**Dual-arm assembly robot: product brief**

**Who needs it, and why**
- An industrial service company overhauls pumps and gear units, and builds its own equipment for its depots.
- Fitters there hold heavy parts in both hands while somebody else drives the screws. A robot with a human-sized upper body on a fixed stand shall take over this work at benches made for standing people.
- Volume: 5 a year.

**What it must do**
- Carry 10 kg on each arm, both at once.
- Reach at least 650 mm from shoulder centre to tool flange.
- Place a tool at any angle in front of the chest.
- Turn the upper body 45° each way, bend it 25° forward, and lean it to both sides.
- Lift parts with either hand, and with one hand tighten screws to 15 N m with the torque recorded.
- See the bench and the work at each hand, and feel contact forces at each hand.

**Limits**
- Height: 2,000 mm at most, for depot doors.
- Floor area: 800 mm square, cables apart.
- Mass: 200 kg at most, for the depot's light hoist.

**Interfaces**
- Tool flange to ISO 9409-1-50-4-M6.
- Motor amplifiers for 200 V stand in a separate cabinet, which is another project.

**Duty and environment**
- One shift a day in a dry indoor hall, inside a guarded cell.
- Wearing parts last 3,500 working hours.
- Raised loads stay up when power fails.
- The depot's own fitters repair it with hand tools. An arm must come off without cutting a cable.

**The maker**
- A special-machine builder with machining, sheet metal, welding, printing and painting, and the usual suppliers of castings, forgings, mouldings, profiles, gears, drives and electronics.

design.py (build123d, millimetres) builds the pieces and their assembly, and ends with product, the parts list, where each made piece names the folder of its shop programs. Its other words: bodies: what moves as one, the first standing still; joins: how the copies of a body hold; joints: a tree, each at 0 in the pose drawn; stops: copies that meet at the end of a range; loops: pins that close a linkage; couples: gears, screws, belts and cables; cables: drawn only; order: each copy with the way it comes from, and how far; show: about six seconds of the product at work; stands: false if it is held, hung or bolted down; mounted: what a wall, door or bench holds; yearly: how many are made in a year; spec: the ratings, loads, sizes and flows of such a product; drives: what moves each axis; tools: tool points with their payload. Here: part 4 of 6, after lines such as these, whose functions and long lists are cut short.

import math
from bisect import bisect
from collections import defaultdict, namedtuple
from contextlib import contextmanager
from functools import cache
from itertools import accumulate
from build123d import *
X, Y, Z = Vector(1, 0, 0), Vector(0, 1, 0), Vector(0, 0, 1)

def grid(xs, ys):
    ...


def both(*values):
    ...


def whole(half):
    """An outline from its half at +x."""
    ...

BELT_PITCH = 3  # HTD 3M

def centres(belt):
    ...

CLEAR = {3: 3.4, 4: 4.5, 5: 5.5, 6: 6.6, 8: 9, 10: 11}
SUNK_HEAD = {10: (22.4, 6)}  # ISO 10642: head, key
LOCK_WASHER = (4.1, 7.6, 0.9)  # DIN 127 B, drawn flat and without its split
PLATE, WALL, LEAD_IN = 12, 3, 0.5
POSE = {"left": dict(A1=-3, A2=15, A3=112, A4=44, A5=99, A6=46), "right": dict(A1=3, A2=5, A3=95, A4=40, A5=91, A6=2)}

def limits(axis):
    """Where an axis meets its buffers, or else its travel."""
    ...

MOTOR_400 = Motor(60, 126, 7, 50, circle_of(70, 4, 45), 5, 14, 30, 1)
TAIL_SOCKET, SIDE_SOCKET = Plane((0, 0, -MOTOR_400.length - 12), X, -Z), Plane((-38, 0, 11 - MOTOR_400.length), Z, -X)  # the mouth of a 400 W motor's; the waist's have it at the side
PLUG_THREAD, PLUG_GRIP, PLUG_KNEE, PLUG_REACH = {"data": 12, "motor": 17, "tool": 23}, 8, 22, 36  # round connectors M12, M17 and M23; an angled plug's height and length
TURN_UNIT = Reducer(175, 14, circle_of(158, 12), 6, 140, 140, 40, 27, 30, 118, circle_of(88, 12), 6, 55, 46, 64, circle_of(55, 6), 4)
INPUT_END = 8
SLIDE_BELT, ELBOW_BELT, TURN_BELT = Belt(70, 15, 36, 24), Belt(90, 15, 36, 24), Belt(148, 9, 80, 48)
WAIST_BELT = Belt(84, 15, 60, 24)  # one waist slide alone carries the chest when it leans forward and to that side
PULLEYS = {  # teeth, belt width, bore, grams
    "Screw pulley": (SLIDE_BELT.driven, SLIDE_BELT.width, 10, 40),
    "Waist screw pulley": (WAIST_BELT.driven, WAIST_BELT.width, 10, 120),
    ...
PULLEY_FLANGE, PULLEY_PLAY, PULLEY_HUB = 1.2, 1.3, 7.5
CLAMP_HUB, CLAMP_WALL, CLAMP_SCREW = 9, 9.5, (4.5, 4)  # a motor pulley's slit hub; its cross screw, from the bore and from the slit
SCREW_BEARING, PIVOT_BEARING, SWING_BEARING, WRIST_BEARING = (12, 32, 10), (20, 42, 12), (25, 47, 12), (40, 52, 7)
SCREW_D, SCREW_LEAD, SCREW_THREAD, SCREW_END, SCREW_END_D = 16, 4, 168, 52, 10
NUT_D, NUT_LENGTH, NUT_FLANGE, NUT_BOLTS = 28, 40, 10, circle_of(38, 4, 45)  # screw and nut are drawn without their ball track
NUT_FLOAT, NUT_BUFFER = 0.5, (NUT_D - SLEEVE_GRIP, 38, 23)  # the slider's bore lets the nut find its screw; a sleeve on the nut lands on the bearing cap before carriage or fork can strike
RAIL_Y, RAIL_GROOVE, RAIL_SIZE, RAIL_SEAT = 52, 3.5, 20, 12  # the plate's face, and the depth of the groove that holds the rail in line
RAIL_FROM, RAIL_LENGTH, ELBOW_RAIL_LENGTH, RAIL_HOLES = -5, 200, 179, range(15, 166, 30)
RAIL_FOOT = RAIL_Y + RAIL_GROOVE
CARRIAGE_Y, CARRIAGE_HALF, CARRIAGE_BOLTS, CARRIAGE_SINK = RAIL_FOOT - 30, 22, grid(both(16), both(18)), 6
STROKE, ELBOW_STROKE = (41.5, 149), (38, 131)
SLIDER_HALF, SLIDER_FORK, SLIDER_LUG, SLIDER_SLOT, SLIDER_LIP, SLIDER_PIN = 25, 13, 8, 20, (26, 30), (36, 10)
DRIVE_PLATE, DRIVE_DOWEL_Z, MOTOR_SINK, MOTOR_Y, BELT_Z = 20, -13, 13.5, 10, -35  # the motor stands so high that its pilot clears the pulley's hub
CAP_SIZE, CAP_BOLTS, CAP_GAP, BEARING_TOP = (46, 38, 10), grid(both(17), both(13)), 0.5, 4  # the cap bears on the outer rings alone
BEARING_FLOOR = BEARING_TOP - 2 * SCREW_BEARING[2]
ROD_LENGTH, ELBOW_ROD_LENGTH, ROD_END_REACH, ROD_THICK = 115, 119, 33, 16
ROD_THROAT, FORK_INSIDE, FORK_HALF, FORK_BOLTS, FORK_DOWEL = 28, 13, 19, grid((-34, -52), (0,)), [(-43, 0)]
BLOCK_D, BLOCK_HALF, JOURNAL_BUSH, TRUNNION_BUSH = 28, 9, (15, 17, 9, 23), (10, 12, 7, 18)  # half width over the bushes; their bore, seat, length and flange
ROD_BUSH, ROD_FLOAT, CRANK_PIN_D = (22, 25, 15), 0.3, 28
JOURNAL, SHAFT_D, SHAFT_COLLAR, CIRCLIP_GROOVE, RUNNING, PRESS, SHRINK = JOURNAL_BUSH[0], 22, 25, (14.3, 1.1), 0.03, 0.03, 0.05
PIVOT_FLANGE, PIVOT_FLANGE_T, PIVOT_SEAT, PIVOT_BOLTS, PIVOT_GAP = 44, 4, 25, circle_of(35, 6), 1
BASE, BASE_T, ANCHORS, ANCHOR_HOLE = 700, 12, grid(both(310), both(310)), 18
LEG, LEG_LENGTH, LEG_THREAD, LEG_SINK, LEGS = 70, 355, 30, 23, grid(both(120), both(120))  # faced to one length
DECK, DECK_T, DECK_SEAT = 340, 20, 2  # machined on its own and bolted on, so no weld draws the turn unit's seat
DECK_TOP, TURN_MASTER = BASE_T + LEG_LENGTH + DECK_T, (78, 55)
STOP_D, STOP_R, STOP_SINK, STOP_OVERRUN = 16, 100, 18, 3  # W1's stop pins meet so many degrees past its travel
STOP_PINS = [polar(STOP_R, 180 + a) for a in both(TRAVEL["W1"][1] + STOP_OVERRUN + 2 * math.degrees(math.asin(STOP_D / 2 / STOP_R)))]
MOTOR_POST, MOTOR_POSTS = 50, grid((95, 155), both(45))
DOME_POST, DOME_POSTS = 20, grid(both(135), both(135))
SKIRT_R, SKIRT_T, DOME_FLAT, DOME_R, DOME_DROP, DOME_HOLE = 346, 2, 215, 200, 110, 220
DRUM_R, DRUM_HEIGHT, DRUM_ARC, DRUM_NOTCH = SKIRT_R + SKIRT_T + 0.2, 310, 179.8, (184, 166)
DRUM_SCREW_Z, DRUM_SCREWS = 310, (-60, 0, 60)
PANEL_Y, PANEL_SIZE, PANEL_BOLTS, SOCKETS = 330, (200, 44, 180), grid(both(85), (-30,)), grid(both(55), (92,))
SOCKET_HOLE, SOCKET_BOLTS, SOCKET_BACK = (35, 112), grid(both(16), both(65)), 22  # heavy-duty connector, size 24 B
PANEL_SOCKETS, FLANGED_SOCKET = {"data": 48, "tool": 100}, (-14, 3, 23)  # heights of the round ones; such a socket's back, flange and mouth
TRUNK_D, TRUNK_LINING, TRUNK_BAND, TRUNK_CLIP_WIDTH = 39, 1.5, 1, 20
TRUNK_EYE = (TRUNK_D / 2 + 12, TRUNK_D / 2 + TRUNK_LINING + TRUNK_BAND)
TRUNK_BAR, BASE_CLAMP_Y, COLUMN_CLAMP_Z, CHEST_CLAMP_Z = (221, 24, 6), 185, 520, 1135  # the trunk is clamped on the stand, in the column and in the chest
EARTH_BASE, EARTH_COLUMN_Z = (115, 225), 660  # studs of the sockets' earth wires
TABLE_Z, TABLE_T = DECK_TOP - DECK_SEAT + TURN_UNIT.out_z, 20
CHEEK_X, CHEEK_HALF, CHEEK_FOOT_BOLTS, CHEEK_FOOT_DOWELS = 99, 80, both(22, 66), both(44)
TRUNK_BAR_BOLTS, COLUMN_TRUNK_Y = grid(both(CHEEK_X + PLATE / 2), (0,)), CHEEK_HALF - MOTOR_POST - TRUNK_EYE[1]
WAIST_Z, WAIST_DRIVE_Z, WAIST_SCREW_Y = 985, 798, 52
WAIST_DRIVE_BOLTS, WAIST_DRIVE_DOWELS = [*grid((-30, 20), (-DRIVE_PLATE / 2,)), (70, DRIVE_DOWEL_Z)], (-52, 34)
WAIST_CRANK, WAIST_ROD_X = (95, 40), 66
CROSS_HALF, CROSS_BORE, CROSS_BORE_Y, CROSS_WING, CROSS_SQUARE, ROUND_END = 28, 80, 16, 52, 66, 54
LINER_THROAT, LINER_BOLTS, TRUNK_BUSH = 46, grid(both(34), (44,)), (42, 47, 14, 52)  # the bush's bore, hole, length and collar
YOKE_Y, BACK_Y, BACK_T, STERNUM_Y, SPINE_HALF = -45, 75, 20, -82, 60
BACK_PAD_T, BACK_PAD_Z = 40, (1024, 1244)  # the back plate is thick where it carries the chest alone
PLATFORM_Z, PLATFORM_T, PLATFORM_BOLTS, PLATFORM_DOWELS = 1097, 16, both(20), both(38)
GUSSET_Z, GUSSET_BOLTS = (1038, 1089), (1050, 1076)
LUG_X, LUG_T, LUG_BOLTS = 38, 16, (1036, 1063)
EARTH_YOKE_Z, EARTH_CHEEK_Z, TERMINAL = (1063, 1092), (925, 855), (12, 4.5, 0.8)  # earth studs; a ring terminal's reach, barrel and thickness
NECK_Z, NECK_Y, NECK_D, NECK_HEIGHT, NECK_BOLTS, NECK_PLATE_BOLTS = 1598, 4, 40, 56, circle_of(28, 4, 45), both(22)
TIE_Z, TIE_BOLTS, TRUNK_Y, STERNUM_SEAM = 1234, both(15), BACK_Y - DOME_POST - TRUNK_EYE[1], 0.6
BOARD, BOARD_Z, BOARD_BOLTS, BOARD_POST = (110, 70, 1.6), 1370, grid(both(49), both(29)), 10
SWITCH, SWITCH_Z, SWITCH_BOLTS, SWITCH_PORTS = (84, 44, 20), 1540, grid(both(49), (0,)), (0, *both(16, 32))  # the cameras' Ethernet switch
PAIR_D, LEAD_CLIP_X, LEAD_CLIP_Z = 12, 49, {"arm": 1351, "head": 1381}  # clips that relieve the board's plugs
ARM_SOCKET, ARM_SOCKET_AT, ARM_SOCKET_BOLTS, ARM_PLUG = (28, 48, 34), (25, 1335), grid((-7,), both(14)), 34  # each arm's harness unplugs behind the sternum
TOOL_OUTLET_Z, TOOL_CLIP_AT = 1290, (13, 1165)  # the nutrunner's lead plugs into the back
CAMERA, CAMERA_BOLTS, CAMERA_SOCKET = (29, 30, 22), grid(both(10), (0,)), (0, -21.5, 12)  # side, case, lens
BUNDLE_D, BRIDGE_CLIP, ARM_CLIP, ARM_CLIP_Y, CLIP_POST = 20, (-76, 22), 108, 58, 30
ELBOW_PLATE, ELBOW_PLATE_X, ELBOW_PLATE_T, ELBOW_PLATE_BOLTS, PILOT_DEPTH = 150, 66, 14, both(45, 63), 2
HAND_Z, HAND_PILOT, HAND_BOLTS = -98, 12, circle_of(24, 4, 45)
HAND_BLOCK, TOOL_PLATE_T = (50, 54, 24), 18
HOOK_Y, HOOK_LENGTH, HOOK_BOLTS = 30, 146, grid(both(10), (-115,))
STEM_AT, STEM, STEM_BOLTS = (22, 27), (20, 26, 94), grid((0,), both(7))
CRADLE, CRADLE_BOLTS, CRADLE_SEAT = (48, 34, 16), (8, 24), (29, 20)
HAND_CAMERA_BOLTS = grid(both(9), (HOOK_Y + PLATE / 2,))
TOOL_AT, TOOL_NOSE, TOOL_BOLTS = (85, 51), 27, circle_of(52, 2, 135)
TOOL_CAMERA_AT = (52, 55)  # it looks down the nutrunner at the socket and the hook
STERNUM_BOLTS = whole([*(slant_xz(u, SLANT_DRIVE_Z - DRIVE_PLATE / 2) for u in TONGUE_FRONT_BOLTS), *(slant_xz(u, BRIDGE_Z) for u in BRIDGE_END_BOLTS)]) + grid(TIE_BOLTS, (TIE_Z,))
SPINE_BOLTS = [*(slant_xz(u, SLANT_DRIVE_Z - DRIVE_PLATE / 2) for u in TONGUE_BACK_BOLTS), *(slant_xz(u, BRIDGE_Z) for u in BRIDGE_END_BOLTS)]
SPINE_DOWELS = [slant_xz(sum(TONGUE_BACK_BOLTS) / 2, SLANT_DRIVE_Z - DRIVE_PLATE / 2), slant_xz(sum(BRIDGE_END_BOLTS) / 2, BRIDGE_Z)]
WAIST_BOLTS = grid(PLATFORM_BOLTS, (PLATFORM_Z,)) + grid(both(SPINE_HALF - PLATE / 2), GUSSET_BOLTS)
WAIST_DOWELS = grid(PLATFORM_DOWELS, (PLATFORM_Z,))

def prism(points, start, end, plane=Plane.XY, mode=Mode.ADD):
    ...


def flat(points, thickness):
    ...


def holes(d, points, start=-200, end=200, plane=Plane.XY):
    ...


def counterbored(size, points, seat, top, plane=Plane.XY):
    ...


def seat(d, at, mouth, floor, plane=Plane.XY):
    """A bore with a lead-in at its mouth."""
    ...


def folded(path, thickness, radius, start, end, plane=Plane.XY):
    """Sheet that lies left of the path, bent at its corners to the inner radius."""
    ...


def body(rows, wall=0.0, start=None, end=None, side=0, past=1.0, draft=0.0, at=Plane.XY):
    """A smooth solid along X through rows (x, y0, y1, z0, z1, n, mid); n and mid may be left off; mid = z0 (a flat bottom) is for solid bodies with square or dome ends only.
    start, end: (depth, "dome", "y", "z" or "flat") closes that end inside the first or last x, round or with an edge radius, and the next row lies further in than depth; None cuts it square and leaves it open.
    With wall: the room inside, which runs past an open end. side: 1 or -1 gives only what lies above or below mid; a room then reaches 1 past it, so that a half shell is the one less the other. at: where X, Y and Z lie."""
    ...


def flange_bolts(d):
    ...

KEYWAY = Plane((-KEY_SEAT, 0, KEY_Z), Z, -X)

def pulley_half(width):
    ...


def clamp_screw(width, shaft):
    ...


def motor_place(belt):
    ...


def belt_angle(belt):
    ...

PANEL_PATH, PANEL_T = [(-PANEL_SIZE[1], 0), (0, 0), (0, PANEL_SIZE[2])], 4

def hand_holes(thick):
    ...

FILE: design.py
def make_cradle():
    (length, height, thick), (x, floor) = CRADLE, CRADLE_SEAT
    with BuildPart() as cradle:
        flat([(0, 0), (length, 0, 5), (length, height, 1), (length - 8, height), (x + 9, floor, 5), (x - 9, floor, 5), (18, height), (0, height)], thick)
        holes(5, grid(CRADLE_BOLTS, (0,)), 0, 14, Plane.YZ)
    return cradle.part


def make_tool_plate():
    """The right hand's; its sizes are given as for a left hand."""
    x, y = TOOL_AT
    with BuildPart() as plate:
        prism([(-26, -28, 3), (30, -28, 3), (x + 30, y - 30, 3), (x + 30, y + 26, 3), (x + 18, y + 37, 3), (x - 22, y + 37, 3), (20, 46, 10), (-26, 46, 3), (-46, 10, 3)], HAND_Z - TOOL_PLATE_T, HAND_Z)
        hand_holes(TOOL_PLATE_T)
        seat(TOOL_NOSE, TOOL_AT, HAND_Z, HAND_Z - TOOL_PLATE_T)
        holes(6, [(x + a, y - b) for a, b in TOOL_BOLTS])
        counterbored(5, [(STEM_AT[0] + a, STEM_AT[1] + b) for a, b in STEM_BOLTS], HAND_Z - 7, HAND_Z)
        counterbored(3, [(TOOL_CAMERA_AT[0] + b, TOOL_CAMERA_AT[1] + a) for a, b in CAMERA_BOLTS], HAND_Z - 7, HAND_Z)
        mirror(about=Plane.XZ, mode=Mode.REPLACE)
    return plate.part


HAND_CAMERA_PATH = [(HOOK_Y - 2, HAND_Z), (76, HAND_Z), (76, HAND_Z - 59), (126, HAND_Z - 59)]
HAND_CAMERA_Z, HAND_BRACKET_T = HAND_Z - 35, 4


def make_hand_camera_bracket():
    with BuildPart() as bracket:
        folded(HAND_CAMERA_PATH, HAND_BRACKET_T, HAND_BRACKET_T, -16, 16, Plane.YZ)
        holes(CLEAR[4], HAND_CAMERA_BOLTS)
        holes(CLEAR[3], [(x, HAND_CAMERA_Z) for x, _ in CAMERA_BOLTS], plane=Plane.XZ)
    return bracket.part


# ---------------------------------------------------------------- fitting: places, bodies, joints and order

PLACES, BODIES = defaultdict(list), defaultdict(list)
JOINS, JOINTS, STOPS, LOOPS, COUPLES, DRIVES, TOOLS, CABLES, ORDER = ([] for _ in range(9))
BENCHES = [ORDER]
HERE, OVER = Location(), Rot(180, 0, 0)
SCREWS = {"Cap": "ISO4762", "Button": "ISO7380", "Countersunk": "ISO10642", "Set": "ISO4026"}  # in metal they go in with medium thread locker, which no join names

# On the other side a piece is turned over, turned round, or has a mirrored twin.
TURNED_OVER = {"Slider", "Bridge", "Arm floor", "Elbow cheek", "Forearm", "Cradle", "Waist lug", "Waist gusset", "Elbow stop", "Shoulder strip"}
TURNED_ROUND = {"Rail", "Elbow rail", "Carriage", "Root plate", "Encoder head", "Wrist body", "Hook stem", "Lift stop"}

HANDED = {"Column cheek", "Rim quarter", "Head shell", "Wing", "Shoulder cap", "Shoulder drive plate", "Shoulder front plate", "Shoulder rear plate", "Slant cover",
          "Gimbal block", "Arm roof", "Elbow drive plate", "Elbow guard", "Arm cover", "Socket", "Arm socket", "Arm plug"}

# Rated and peak torque in N m, and degrees a second. A slide pushes 2.7 kN, and its amplifier allows 4.3: 200 N m on a carriage that bears 480.
# The waist's slides are geared lower, and push the 4.3 kN steadily.
# The rod axes' figures hold about the middle of their travel, as a crank's leverage changes with its angle
# At 2.7 kN, A1 / A2 give 410 / 240 N m at 0 / 0 degrees, 300 / 150 at 25 / 25, 215 / 165 at -20 / 25, 230 / 145 at 0 / 40, 330 / 125 at 50 / 0, and 140 / 170 at -40 / 0, where the arm hangs.
# A5: 0.32 N m x 40 / 28 x 100 x 0.66 = 30 N m; 10 kg in a cradle, with the hand level, asks 23.
RATINGS = {"W1": (200, 500, 60), "W2": (480, 760, 30), "W3": (300, 530, 30), "A1": (200, 400, 120), "A2": (150, 235, 120), "A3": (110, 180, 120),
           "A4": (30, 57, 150), "A5": (30, 60, 240), "A6": (10, 28, 240), "spindle": (7, 20, 3600)}


def listed(vector):
    return [round(v, 5) for v in vector]


class Station:
    """A frame in which pieces are fitted to one body; hand -1 mirrors its y. Moves lead from a piece's place outward."""

    def __init__(self, body, place=HERE, hand=1):
        self.body, self.place, self.hand = body, place, hand

    def point(self, *at):
        x, y, z = Vector(*at)
        return (self.place * Pos(x, y * self.hand, z)).position

    def way(self, direction):
        return self.point(direction) - self.point()

    def at(self, place, body=None):
        plane = place if isinstance(place, Plane) else Plane(place)
        return Station(body or self.body, Plane(self.point(plane.origin), self.way(plane.x_dir), self.way(plane.z_dir)).location, self.hand)

    def on(self, body):
        return Station(body, self.place, self.hand)

    def mirrored(self):
        return Station(self.body, self.place, -self.hand)

    def sides(self):
        return {"left": self, "right": self.at(Rot(0, 0, 180)).mirrored()}

    def copy(self, name, place=HERE):
        place = self.at(place).place
        if self.hand < 0:
            place *= OVER if name in TURNED_OVER else Rot(0, 0, 180 * (name in TURNED_ROUND))
            name += " right" * (name in HANDED)
        PLACES[name].append(place)
        BODIES[self.body].append(f"{name}-{len(PLACES[name])}")
        return BODIES[self.body][-1]

    def step(self, copies, *moves, **words):
        if len(moves) > 1:
            words["path"] = [listed(self.way(move)) for move in moves]
        elif moves:
            words.update({"from": listed(self.way(moves[0]).normalized()), "travel": round(moves[0].length)})
        BENCHES[-1].append({"put": copies, **words})
        return copies

    def put(self, name, place=HERE, *moves, **joins):
        copy = self.step([self.copy(name, place)], *moves)[0]
        JOINS.extend([copy, other, how] for how, other in joins.items())
        return copy

    def several(self, name, points, z, *moves):
        return self.step([self.copy(name, Pos(x, y, z)) for x, y in points], *moves)

    def screws(self, d, length, points, z, side=1, head="Cap", then=()):
        """Their heads bear at z, on the side given."""
        places = [Pos(x, y, z) * (HERE if side > 0 else OVER) for x, y in points]
        return self.step([self.copy(f"{head} screw M{d}x{length}", place) for place in places], Z * side * (length + 15), *then)

    def dowels(self, plate, d, length, points, z, side=1, then=()):
        """Driven through the plate from the side given until their ends lie at z, before its screws are tightened."""
        copies = self.step([self.copy(f"Dowel {d}x{length}", Pos(x, y, z) * (OVER if side > 0 else HERE)) for x, y in points], Z * side * (length + 10), *then)
        JOINS.extend([copy, plate, "press"] for copy in copies)

    def inserts(self, cover, points, z, side=-1):
        copies = self.step([self.copy("Insert", Pos(x, y, z) * (HERE if side > 0 else OVER)) for x, y in points], Z * side * 15)
        JOINS.extend([copy, cover, "press"] for copy in copies)  # knurled, and melted in

    def buffer(self, place):
        """Gives its pad."""
        return self.step([self.copy("Buffer stud", place), self.copy("Buffer pad", place)], place.z_dir * 20)[1]

    def bearing(self, name, place, shaft, move, housing=None):
        rings = self.step([self.copy(f"{name} outer ring", place), self.on(shaft).copy(f"{name} inner ring", place)], move)
        if housing:
            JOINS.append([rings[0], housing, "press"])

    @contextmanager
    def bench(self, name, *moves, **words):
        """What is fitted inside is built aside, and then put in as one."""
        BENCHES.append([])
        yield
        ORDER.append({"group": name, "steps": BENCHES.pop()})
        self.step([f"@{name}"], *moves, **words)

    def hinge(self, name, moves, axis=Z, **words):
        JOINTS.append({"name": name, "type": "hinge", "on": self.body, "moves": moves, "at": listed(self.point()), "axis": listed(self.way(axis) * self.hand), **words})

    def axis(self, name, moves, axis, bearing=0, zero=0):
        """A main axis, with its bearing so far along it; gives the station that it moves, turned to the pose."""
        *side, key = name.split()
        angle = POSE[side[0]][key] if side else 0
        self.at(Pos(axis * bearing)).hinge(name, moves, axis, range=[end - angle for end in limits(key)])
        return self.at(Location((0, 0, 0), tuple(axis), angle - zero), moves)


def drive(joint, motor, **words):
    rated, peak, speed = RATINGS[joint.split()[-1]]
    DRIVES.append({"joint": joint, "by": motor, "rated": rated, "peak": peak, "speed": speed, "brake": True, **words})


def stops(joint, *pairs):
    """The copies that meet at each end of a joint's range."""
    ends = next(j["range"] for j in JOINTS if j["name"] == joint)
    STOPS.extend({"joint": joint, "at": at, "between": list(pair)} for at, pair in zip(ends, pairs))


def pulley_named(teeth, width, shaft):
    return next(name for name, size in PULLEYS.items() if size[:3] == (teeth, width, shaft))


def fit_pulley(s, name, flat_at, move, clamps=None):
    """s lies in the belt's plane, with z toward the hub."""
    _, width, shaft, _ = PULLEYS[name]
    pulley = s.put(name, HERE, move)
    if clamps:
        s.at(Plane.XZ).screws(4, 12, clamp_screw(width, shaft), -CLAMP_SCREW[1], -1)
        JOINS.append([pulley, clamps, "clamp"])
    s.at(Plane.YZ).screws(4, 6, [(0, pulley_half(width) + PULLEY_HUB / 2)], flat_at + 6, head="Set")
    return pulley


def fit_motor(s, name, m, *moves, shaft=None, kind=""):
    """s lies on the motor's face; shaft is the same place, turned as the shaft's flat lies."""
    size = ("400 W" if m is MOTOR_400 else "100 W") + kind
    s.hinge(f"{name} rotor", f"{name} rotor")
    return s.step([s.copy(f"Motor {size}"), (shaft or s).on(f"{name} rotor").copy(f"Rotor {size}")], *moves)


def fit_belt_motor(s, name, m, belt, reach, *moves, shaft=None, kind=""):
    motor = fit_motor(s, name, m, *moves, shaft=shaft, kind=kind)
    rim = Station(f"{name} rotor", (shaft or s).at(Pos(0, 0, reach) * OVER).place)
    pulley = pulley_named(belt.driver, belt.width, m.shaft)
    return motor, fit_pulley(rim, pulley, m.shaft / 2 - m.flat, Z * -40, clamps=motor[1])


def fit_belt(s, belt, follows, leads, pulleys):
    copy = s.step([s.copy(f"Belt {belt.teeth * BELT_PITCH}")], in_place="wound")[0]  # endless: slipped on while the motor is loose, then tensioned by it
    COUPLES.append({"follows": follows, "drive": leads, "between": pulleys, "belt": copy})


def fit_reducer(s, kind, output, shaft, joint, ratio, *moves, generator=None):
    parts = s.step([s.copy(f"{kind} unit housing"), output.copy(f"{kind} unit output")], *moves)
    if not generator:
        parts.append(generator := s.on(shaft).copy(f"{kind} unit input"))
    COUPLES.append({"follows": shaft, "drive": joint, "ratio": ratio, "between": [generator, parts[1]], "unit": True})


def fit_belt_reducer(s, kind, u, output, joint, ratio, move):
    """A strain wave unit with the pulley on its input."""
    shaft = f"{joint} input"
    s.hinge(shaft, shaft)
    with s.bench(f"{joint} unit", move):
        fit_reducer(s, kind, output, shaft, joint, ratio)
        end = s.at(Pos(0, 0, -u.depth - INPUT_END), shaft)
        pulley = end.put("Turn pulley" if u is TURN_UNIT else "Wrist pulley", HERE, Z * -20)
        end.screws(u.in_screw, 8, u.in_bolts, -3, -1)
    return pulley


def fit_pivot(s):
    """s lies on the plate's outer face. The shim rides in on its pin, held by a film of grease."""
    with s.bench(f"pivot {len(PLACES['Pivot pin']) + 1}", Z * 35):
        s.put("Pivot pin")
        s.put("Pivot shim", Pos(0, 0, -PLATE - PIVOT_GAP), Z * -20)
    s.screws(4, 12, PIVOT_BOLTS, PIVOT_FLANGE_T, head="Button")


def fit_pivot_bearing(s, body, housing):
    s.on(body).bearing("Bearing 7004", Pos(0, 0, -PLATE - PIVOT_GAP - PIVOT_BEARING[2]), s.body, Z * 25, housing)


class Slide:
    """A motor, belt, ball screw, rail and slider, and the rod that it pushes against a crank."""

    def __init__(self, name, s, crank, socket, belt=SLIDE_BELT):
        self.name, self.s, self.crank, self.belt, self.kind = name, s, crank, belt, " side socket" * (socket is SIDE_SOCKET)
        self.rod_length, self.stroke, self.rail = (ELBOW_ROD_LENGTH, ELBOW_STROKE, "Elbow rail") if belt is ELBOW_BELT else (ROD_LENGTH, STROKE, "Rail")
        reach = crank.point() - s.point(*SLIDER_PIN)
        along = reach.dot(s.way(Z))
        self.height = along - math.sqrt(self.rod_length**2 - reach.length**2 + along**2)
        self.slider = s.at(Pos(0, 0, self.height), f"{name} slider")
        self.pin = self.slider.at(Pos(*SLIDER_PIN))
        self.toward_motor = s.at(Rot(0, 0, belt_angle(belt)))
        self.motor_face = s.at(Pos(*motor_place(belt), -MOTOR_SINK) * OVER)
        self.plug = self.motor_face.at(socket)

    def fit_rail(self):
        self.s.put(self.rail, HERE, Y * -20)
        self.s.at(Plane.XZ).screws(5, 20, grid((0,), RAIL_HOLES), RAIL_SEAT - RAIL_FOOT)

    def fit_screw(self):
        s, slider, name = self.s, self.slider, self.name
        screw = self.toward_motor.on(f"{name} screw")
        with s.bench(f"{name} screw", Z * 320):
            slider.put("Slider")
            slider.put("Carriage", HERE, Y * 20)
            slider.at(Plane.XZ).screws(5, 10, CARRIAGE_BOLTS, 3 - CARRIAGE_Y, head="Button")
            pair = s.step([screw.copy("Ball screw"), slider.copy("Ball nut")], Z * 240)
            if self.belt is not ELBOW_BELT:
                slider.put("Nut buffer", Pos(0, 0, -SLIDER_LUG - NUT_BUFFER[2]), Z * -220, press=pair[1])
            s.put("Bearing cap", HERE, Z * -70)
            for k in (1, 2):
                s.bearing("Bearing 760201", Pos(0, 0, BEARING_TOP - k * SCREW_BEARING[2]), screw.body, Z * -60)
            screw.put("Lock nut", Pos(0, 0, BEARING_FLOOR - 6), Z * -45, glue=pair[0])  # screwed on with thread locker
            screw.put("Key", KEYWAY, X * -10)
        s.screws(4, 30, CAP_BOLTS, -DRIVE_PLATE, -1)
        slider.screws(5, 20, NUT_BOLTS, SLIDER_LUG + NUT_FLANGE)  # tightened last, at the foot of the stroke, where the screw centres the nut
        driven = fit_pulley(screw.at(Pos(0, 0, BELT_Z) * OVER), pulley_named(self.belt.driven, self.belt.width, SCREW_END_D), SCREW_END_D / 2 - 0.5, Z * 40)
        with s.bench(f"{name} motor", Z * 320):
            shaft = self.toward_motor.at(Pos(centres(self.belt), 0, -MOTOR_SINK) * OVER)
            self.motor, driver = fit_belt_motor(self.motor_face, name, MOTOR_400, self.belt, -BELT_Z - MOTOR_SINK, shaft=shaft, kind=self.kind)
        self.motor_face.put("Motor nut plate", Pos(0, 0, DRIVE_PLATE - MOTOR_SINK), Z * 35)
        self.motor_face.screws(5, 18, MOTOR_400.bolts, -MOTOR_400.flange, -1)
        self.plug.put("Motor plug", HERE, Z * 20)
        JOINTS.append({"name": slider.body, "type": "slide", "on": s.body, "moves": slider.body, "at": listed(slider.point(0, RAIL_Y - 8)), "axis": listed(s.way(Z)),
                       "range": [round(end - self.height, 1) for end in self.stroke]})
        s.hinge(screw.body, screw.body)
        COUPLES.append({"follows": screw.body, "drive": slider.body, "ratio": -s.hand * 360 / SCREW_LEAD, "between": pair, "unit": True})
        fit_belt(self.toward_motor.at(Pos(0, 0, BELT_Z)), self.belt, f"{name} rotor", screw.body, [driver, driven])

    def rod_stations(self):
        crank = self.crank
        along, shaft = (crank.point() - self.pin.point()).normalized(), crank.way(Z)
        across = along.cross(shaft).normalized()
        return [Station(f"{self.name} {name}", Plane(crank.point(), across, up).location) for name, up in (("rod", across.cross(along)), ("block", shaft))]

    def fit_rod_end(self, rod, shank):
        end = rod.at(Plane((0, -self.rod_length, 0), X, Y))
        with end.bench(f"{self.name} rod end", Z * -25):
            eye = end.step([end.copy("Rod end"), self.pin.copy("Rod end ball")])[0]
            JOINS.append([eye, shank, "glue"])  # screwed in with thread locker
            end.put("Jam nut", Pos(0, 0, ROD_END_REACH - 5), Z * 30)

    def pin_rod(self):
        pin, rod = self.pin, self.rod_stations()[0]
        pin.put("Dowel 10x40", Plane.XZ.offset(SLIDER_PIN[1] - SLIDER_LIP[1]), Y * 45, press=BODIES[pin.body][0])
        LOOPS.append({"type": "ball", "between": [rod.body, pin.body], "at": listed(pin.point()), "axis": listed(pin.way(Y))})

    def fit_rod(self):
        crank, (rod, block) = self.crank, self.rod_stations()
        with crank.bench(rod.body, Z * 35):
            spider = block.put("Joint block", Plane.YZ)
            for side in (-1, 1):
                block.put("Journal bush", Plane(Z * side * BLOCK_HALF, X, Z * side), Z * side * 15, press=spider)
            shank = rod.put("Push rod", HERE, Y * -20)
            rod.at(Plane.YZ).dowels(shank, 6, 40, FORK_DOWEL, 20)
            for side, name in ((-1, "first"), (1, "second")):
                ear = rod.at(Plane(X * side * FORK_INSIDE, Y, X * side))
                with ear.bench(f"{rod.body} {name} cheek", Z * 15):
                    ear.put("Trunnion bush", Pos(0, 0, -1) * OVER, Z * -15, press=ear.put("Fork cheek"))
                ear.screws(5, 16, FORK_BOLTS, FORK_HALF - FORK_INSIDE, head="Button")
            self.fit_rod_end(rod, shank)
        crank.put("Thrust washer", Pos(0, 0, BLOCK_HALF + RUNNING), Z * 10)
        crank.put("Circlip", Pos(0, 0, BLOCK_HALF + RUNNING + CIRCLIP_GROOVE[1] - 0.05), Z * 10)
        crank.hinge(block.body, block.body)
        block.hinge(rod.body, rod.body, X)

    def fit_elbow_rod(self):
        rod = self.rod_stations()[0]
        with self.pin.bench(rod.body, X * 7, Z * 200):
            eye = rod.put("Elbow rod")
            rod.put("Rod bush", Pos(0, 0, -ROD_BUSH[2] / 2), Z * 25, press=eye)
            self.fit_rod_end(rod, eye)
        self.pin_rod()
        self.crank.hinge(rod.body, rod.body)


def run_down(slides):
    """The sliders wait at the foot of their stroke while the rods are brought over them."""
    return {copy: listed(slide.pin.way(Z * (STROKE[0] - slide.height))) for slide in slides for copy in BODIES[slide.pin.body]}


def parallel_drives(joints, slides):
    for joint, other, slide in zip(joints, joints[::-1], slides):
        drive(joint, slide.motor, **{"with": other})


STAND = Station("stand")
DECK_AT = STAND.at(Pos(0, 0, DECK_TOP) * Rot(0, 0, 90))
TURN_MOTOR = DECK_AT.at(Pos(centres(TURN_BELT), 0, -DECK_T - MOTOR_POST - 6))
TURN_PLUG = TURN_MOTOR.at(TAIL_SOCKET)
COLUMN = STAND.axis("W1", "column", Z, DECK_TOP - DECK_SEAT + TURN_UNIT.flange)
CROSS = COLUMN.at(Pos(0, 0, WAIST_Z)).axis("W2", "waist cross", X)
TRUNK = CROSS.axis("W3", "chest", Y).at(Pos(0, 0, -WAIST_Z))
WAIST_SHAFT = Plane((0, -WAIST_CRANK[0], WAIST_Z + WAIST_CRANK[1]), Z, X)
WAIST_SLIDES = [Slide(f"{side} waist", s.at(Pos(CHEEK_X - RAIL_Y, -WAIST_SCREW_Y, WAIST_DRIVE_Z) * Rot(0, 0, -90)), s.at(WAIST_SHAFT.offset(WAIST_ROD_X), TRUNK.body), SIDE_SOCKET, WAIST_BELT) for side, s in COLUMN.sides().items()]
EARTH_STUDS = [(TRUNK.sides()[side].at(Plane((SPINE_HALF, YOKE_Y - PLATE / 2, high), (0, -0.5, -1), X)), s.at(Plane((CHEEK_X + PLATE / 2, -CHEEK_HALF, low), -Z, -Y)))
               for side, s in COLUMN.sides().items() for high, low in zip(EARTH_YOKE_Z, EARTH_CHEEK_Z)]

BASE_STUDS = [s.at(Plane((*EARTH_BASE, BASE_T), -X, Z)) for s in STAND.sides().values()]
COLUMN_STUDS = [s.at(Plane((CHEEK_X + PLATE / 2, -CHEEK_HALF, EARTH_COLUMN_Z), -Z, -Y)) for s in COLUMN.sides().values()]
SWITCH_AT = TRUNK.at(Plane((0, BACK_Y, SWITCH_Z), X, -Y))
BASE_SOCKETS = {side: s.at(Plane((SOCKETS[1][0], PANEL_Y, BASE_T + SOCKETS[1][1]), X * s.hand, Y)) for side, s in STAND.sides().items()}
ROUND_SOCKETS = {use: STAND.at(Plane((0, PANEL_Y - PANEL_T - FLANGED_SOCKET[1], BASE_T + z), X, Y)) for use, z in PANEL_SOCKETS.items()}
TOOL_OUTLET = TRUNK.at(Plane((0, BACK_Y + BACK_T, TOOL_OUTLET_Z), -Z, Y))
TOOL_PLUG = TOOL_OUTLET.at(Pos(0, 0, FLANGED_SOCKET[2]))
BASE_CLAMP_Z = BASE_T + MOTOR_POST + TRUNK_BAR[2]
LEAD_CLIPS = {(side, use): TRUNK.sides()[side].at(Plane((LEAD_CLIP_X, BACK_Y, LEAD_CLIP_Z[use]), Z, -Y)) for side, use in (("left", "arm"), ("right", "arm"), ("right", "head"))}


def fit_raised_clip(s, name):
    s.put("Clip post", HERE, Z * 20)
    s.put(name, Pos(0, 0, CLIP_POST), Z * 20)
    s.screws(4, 40, [(0, 0)], CLIP_POST + 3)


def fit_clip(s, name):
    s.put(name, HERE, Z * 20)
    s.screws(4, 12, [(0, 0)], 3)


def fit_trunk_clip(s, spacer, screw, head="Cap"):
    """s lies under the trunk, on the face that carries the clip."""
    foot = s.at(Pos(-TRUNK_EYE[0], 0, spacer))
    if spacer:
        foot.put(f"Spacer {spacer}", Pos(0, 0, -spacer), Z * 20)
    foot.step([foot.copy("Trunk clip"), foot.copy("Trunk clip lining")], Z * 20)
    foot.screws(6, screw, [(0, 0)], 2 * TRUNK_BAND, head=head)


def fit_earth_stud(s):
    s.put("Earth ring terminal", HERE, Z * 10)
    s.put("Lock washer", Pos(0, 0, TERMINAL[2]), Z * 10)
    s.screws(4, 10, [(0, 0)], TERMINAL[2] + LOCK_WASHER[2])


def fit_stand():
    s, deck = STAND, DECK_AT
    with s.bench("base"):
        s.put("Base plate")
        s.several("Leg", LEGS, BASE_T, Z * 30)
        s.screws(10, 35, LEGS, (LEG_SINK - SUNK_HEAD[10][0]) / 2, -1, "Countersunk")
    top = deck.put("Deck", HERE, Z * 30)
    deck.screws(10, 45, LEGS, 0)
    deck.dowels(top, STOP_D, 40, STOP_PINS, 40 - DECK_T)
    unit, belt_z = deck.at(Pos(0, 0, -DECK_SEAT)), -DECK_SEAT - TURN_UNIT.depth - INPUT_END
    driven = fit_belt_reducer(unit, "Turn", TURN_UNIT, unit.on(COLUMN.body), "W1", -160, Z * 80)
    unit.screws(6, 30, TURN_UNIT.bolts, TURN_UNIT.flange)
    COLUMN.put("Trunk guide", Pos(0, 0, TABLE_Z), Z * 100)
    under = -DECK_T - MOTOR_POST
    with deck.bench("turn motor", Z * -30, X * 150):
        deck.put("Turn motor plate", Pos(0, 0, under - 6))
        motor, driver = fit_belt_motor(TURN_MOTOR, "W1", MOTOR_400, TURN_BELT, 6 - under + belt_z, Z * -40)
        TURN_MOTOR.screws(5, 12, MOTOR_400.bolts, -MOTOR_400.flange, -1)
        deck.several("Spacer 50", MOTOR_POSTS, under, Z * 20)
    deck.screws(6, 70, MOTOR_POSTS, under - 6, -1)
    fit_belt(deck.at(Pos(0, 0, belt_z)), TURN_BELT, "W1 rotor", "W1 input", [driver, driven])
    TURN_PLUG.put("Motor plug", HERE, Z * 20)
    drive("W1", motor)
    panel = s.at(Pos(0, PANEL_Y, BASE_T))
    panel.put("Connector panel", HERE, Z * 30)
    panel.screws(6, 12, PANEL_BOLTS, PANEL_T)
    for socket in BASE_SOCKETS.values():
        socket.put("Socket", HERE, Z * 40)
        socket.screws(4, 8, SOCKET_BOLTS, 4)
    for use, socket in ROUND_SOCKETS.items():  # from inside, so that they come off with their cables
        socket.put(f"{use.title()} socket", HERE, Z * -30)
        socket.screws(3, 8, flange_bolts(PLUG_THREAD[use]), 0, -1)
    bar = s.at(Pos(0, BASE_CLAMP_Y, BASE_CLAMP_Z))
    bar.several("Spacer 50", TRUNK_BAR_BOLTS, BASE_T - BASE_CLAMP_Z, Z * 20)
    bar.put("Trunk bar", HERE, Z * 20)
    bar.screws(6, 65, TRUNK_BAR_BOLTS, 0)
    fit_trunk_clip(bar, 0, 12)
    for stud in BASE_STUDS:
        fit_earth_stud(stud)
    deck.several("Spacer 20", DOME_POSTS, 0, Z * 20)
    halves = {"Front skirt": s, "Rear skirt": s.at(Rot(0, 0, 180))}
    radial = [half.at(Pos(0, 0, DRUM_SCREW_Z) * Plane.XZ.rotated((0, 0, angle)).location) for half in halves.values() for angle in DRUM_SCREWS]
    with deck.bench("dome", Z * 160):
        dome = deck.put("Skirt dome", Pos(0, 0, DOME_POST) * OVER)
        for spot in radial:
            spot.put("Clinch nut M4", Pos(0, 0, SKIRT_R) * OVER, Z * -10, press=dome)
    deck.screws(6, 40, DOME_POSTS, DOME_POST + SKIRT_T, head="Button")
    for name, half in halves.items():
        half.put(name, Pos(0, 0, BASE_T) * Rot(0, 0, 90), Y * -400)
    for spot in radial:
        spot.screws(4, 8, [(0, 0)], DRUM_R + SKIRT_T, head="Button")


def fit_column():
    table = COLUMN.at(Pos(0, 0, TABLE_Z))
    with COLUMN.bench("column", Z * 30):
        turntable = table.put("Turntable")
        table.dowels(turntable, STOP_D, 40, [(0, -STOP_R)], STOP_SINK - PILOT_DEPTH - 40, -1)
        for (side, s), slide in zip(COLUMN.sides().items(), WAIST_SLIDES):
            cheek, level = s.at(Plane((CHEEK_X + PLATE / 2, 0, 0), -Y, -X)), (WAIST_DRIVE_Z + DRIVE_DOWEL_Z,)
            with s.bench(f"{side} cheek", X * 40):
                plate = cheek.put("Column cheek")
                slide.fit_rail()
            s.dowels(turntable, 6, 24, grid((CHEEK_X + PLATE / 2,), CHEEK_FOOT_DOWELS), TABLE_Z + 6, -1)
            s.screws(6, 30, grid((CHEEK_X + PLATE / 2,), CHEEK_FOOT_BOLTS), TABLE_Z + 6, -1)
            if side == "left":
                floor = s.put("Waist drive plate", Pos(0, 0, WAIST_DRIVE_Z) * Rot(0, 0, -90), X * -30)
                s.put("Trunk bush", Pos(0, COLUMN_TRUNK_Y, WAIST_DRIVE_Z - MOTOR_SINK), Z * 40, glue=floor)
            cheek.dowels(plate, 6, 24, grid(WAIST_DRIVE_DOWELS, level), -PLATE / 2, -1)
            cheek.screws(6, 16, [(y, WAIST_DRIVE_Z + z) for y, z in WAIST_DRIVE_BOLTS], 0.5, -1)
        for slide in WAIST_SLIDES:
            slide.fit_screw()
        pivots = [s.at(Plane((CHEEK_X + PLATE, 0, WAIST_Z), Y, X)) for s in COLUMN.sides().values()]
        pivots += [TRUNK.at(Plane((0, YOKE_Y - PLATE, WAIST_Z), X, -Y)), TRUNK.at(Plane((0, BACK_Y + PLATE, WAIST_Z), X, Y))]
        with CROSS.bench("waist cross", Z * 80):
            cross = CROSS.put("Waist cross")
            for pivot in pivots:
                fit_pivot_bearing(pivot, CROSS.body, cross)
            liner = CROSS.at(Pos(0, CROSS_BORE_Y))
            liner.put("Cross liner", HERE, Z * 70)
            liner.screws(4, 12, LINER_BOLTS, CROSS_HALF + WALL, head="Button")
        for pivot in pivots[:2]:
            fit_pivot(pivot)
    table.screws(6, 30, TURN_UNIT.out_bolts, TABLE_T)
    bar = COLUMN.at(Plane((0, CHEEK_HALF, COLUMN_CLAMP_Z), X, -Y))
    bar.put("Trunk bar", HERE, Z * -20)
    bar.screws(6, 20, TRUNK_BAR_BOLTS, -TRUNK_BAR[2], -1)
    fit_trunk_clip(bar, MOTOR_POST, 60)
    parallel_drives(["W2", "W3"], WAIST_SLIDES)
    return pivots[2:]


def fit_chest(pivots):
    s, front = TRUNK, TRUNK.at(Plane.XZ)
    with s.bench("chest", Z * 120, aside=run_down(WAIST_SLIDES)):
        back = front.put("Back plate", Pos(0, 0, -BACK_Y - BACK_T / 2))
        rear = s.at(Plane((0, BACK_Y + BACK_T, BOARD_Z), X, -Y))  # the board lies under the back shell, its plugs in the plate's window
        rear.at(OVER).several("Standoff", BOARD_BOLTS, 0, Z * 20)
        rear.put("Sensor board", Pos(0, 0, -BOARD_POST - BOARD[2]), Z * -20)
        rear.screws(3, 6, BOARD_BOLTS, -BOARD_POST - BOARD[2], -1)
        TOOL_OUTLET.put("Tool outlet", HERE, Z * 25)
        TOOL_OUTLET.screws(3, 10, flange_bolts(PLUG_THREAD["tool"]), FLANGED_SOCKET[1])
        fit_trunk_clip(s.at(Plane((0, BACK_Y, CHEST_CLAMP_Z), X, -Y)), DOME_POST, 40, "Button")
        SWITCH_AT.put("Ethernet switch", HERE, Z * 20)
        SWITCH_AT.screws(4, 10, SWITCH_BOLTS, 2)
        for clip in LEAD_CLIPS.values():
            fit_raised_clip(clip, "Lead clip")
        for half in s.sides().values():
            half.put("Waist gusset", Plane((SPINE_HALF - PLATE / 2, 0, sum(GUSSET_Z) / 2), Z, -X), Y * -30)
        s.put("Waist platform", Pos(0, 0, PLATFORM_Z), Y * -140)
        tie = s.put("Tie bar", Pos(0, 0, TIE_Z), Y * -30)
        s.put("Trunk bush", Pos(0, TRUNK_Y, TIE_Z + PLATE / 2), Z * 25, glue=tie)
        for arm in ARMS:
            arm.fit_shoulder()
        front.dowels(back, 6, 50, WAIST_DOWELS + whole(SPINE_DOWELS[:1]), -BACK_Y - BACK_PAD_T, -1)
        front.dowels(back, 6, 30, whole(SPINE_DOWELS[1:]), -BACK_Y - BACK_T, -1)
        front.screws(6, 25, WAIST_BOLTS + whole(SPINE_BOLTS) + grid(TIE_BOLTS, (TIE_Z,)), -BACK_Y - PLATE, -1)
        with s.bench("yoke", Y * -80):
            shaft = s.put("Waist cross shaft", WAIST_SHAFT)
            for half in s.sides().values():
                half.put("Waist lug", Plane((LUG_X, 0, 0), -Y, -X), X * 60, press=shaft)
            yoke = front.put("Waist yoke", Pos(0, 0, PLATE / 2 - YOKE_Y), Z * -20)
            front.screws(8, 25, grid(both(LUG_X), LUG_BOLTS), -YOKE_Y, -1)
        front.dowels(yoke, 6, 24, WAIST_DOWELS, PLATE - YOKE_Y)
        front.screws(6, 25, WAIST_BOLTS, PLATE - YOKE_Y)
        with front.bench("sternum", Z * 80):
            front.put("Sternum", Pos(0, 0, PLATE / 2 - STERNUM_Y))
            for socket in (arm.socket for arm in ARMS):
                socket.put("Arm socket", HERE, Z * 20)
                socket.screws(4, 12, ARM_SOCKET_BOLTS, 3)
                socket.put("Arm plug", HERE, X * 20)
        front.screws(6, 20, STERNUM_BOLTS, PLATE / 2 - STERNUM_Y)
        s.put("Neck plate", Pos(0, 0, NECK_Z), Z * 30)
        s.screws(6, 25, grid(NECK_PLATE_BOLTS, (STERNUM_Y - PLATE / 2, BACK_Y + 8)), NECK_Z + PLATE)
        for slide in WAIST_SLIDES:
            slide.fit_rod()
    for pivot in pivots:
        fit_pivot(pivot)
    for slide in WAIST_SLIDES:
        slide.pin_rod()
    for stud in (stud for pair in (*EARTH_STUDS, COLUMN_STUDS) for stud in pair):
        fit_earth_stud(stud)
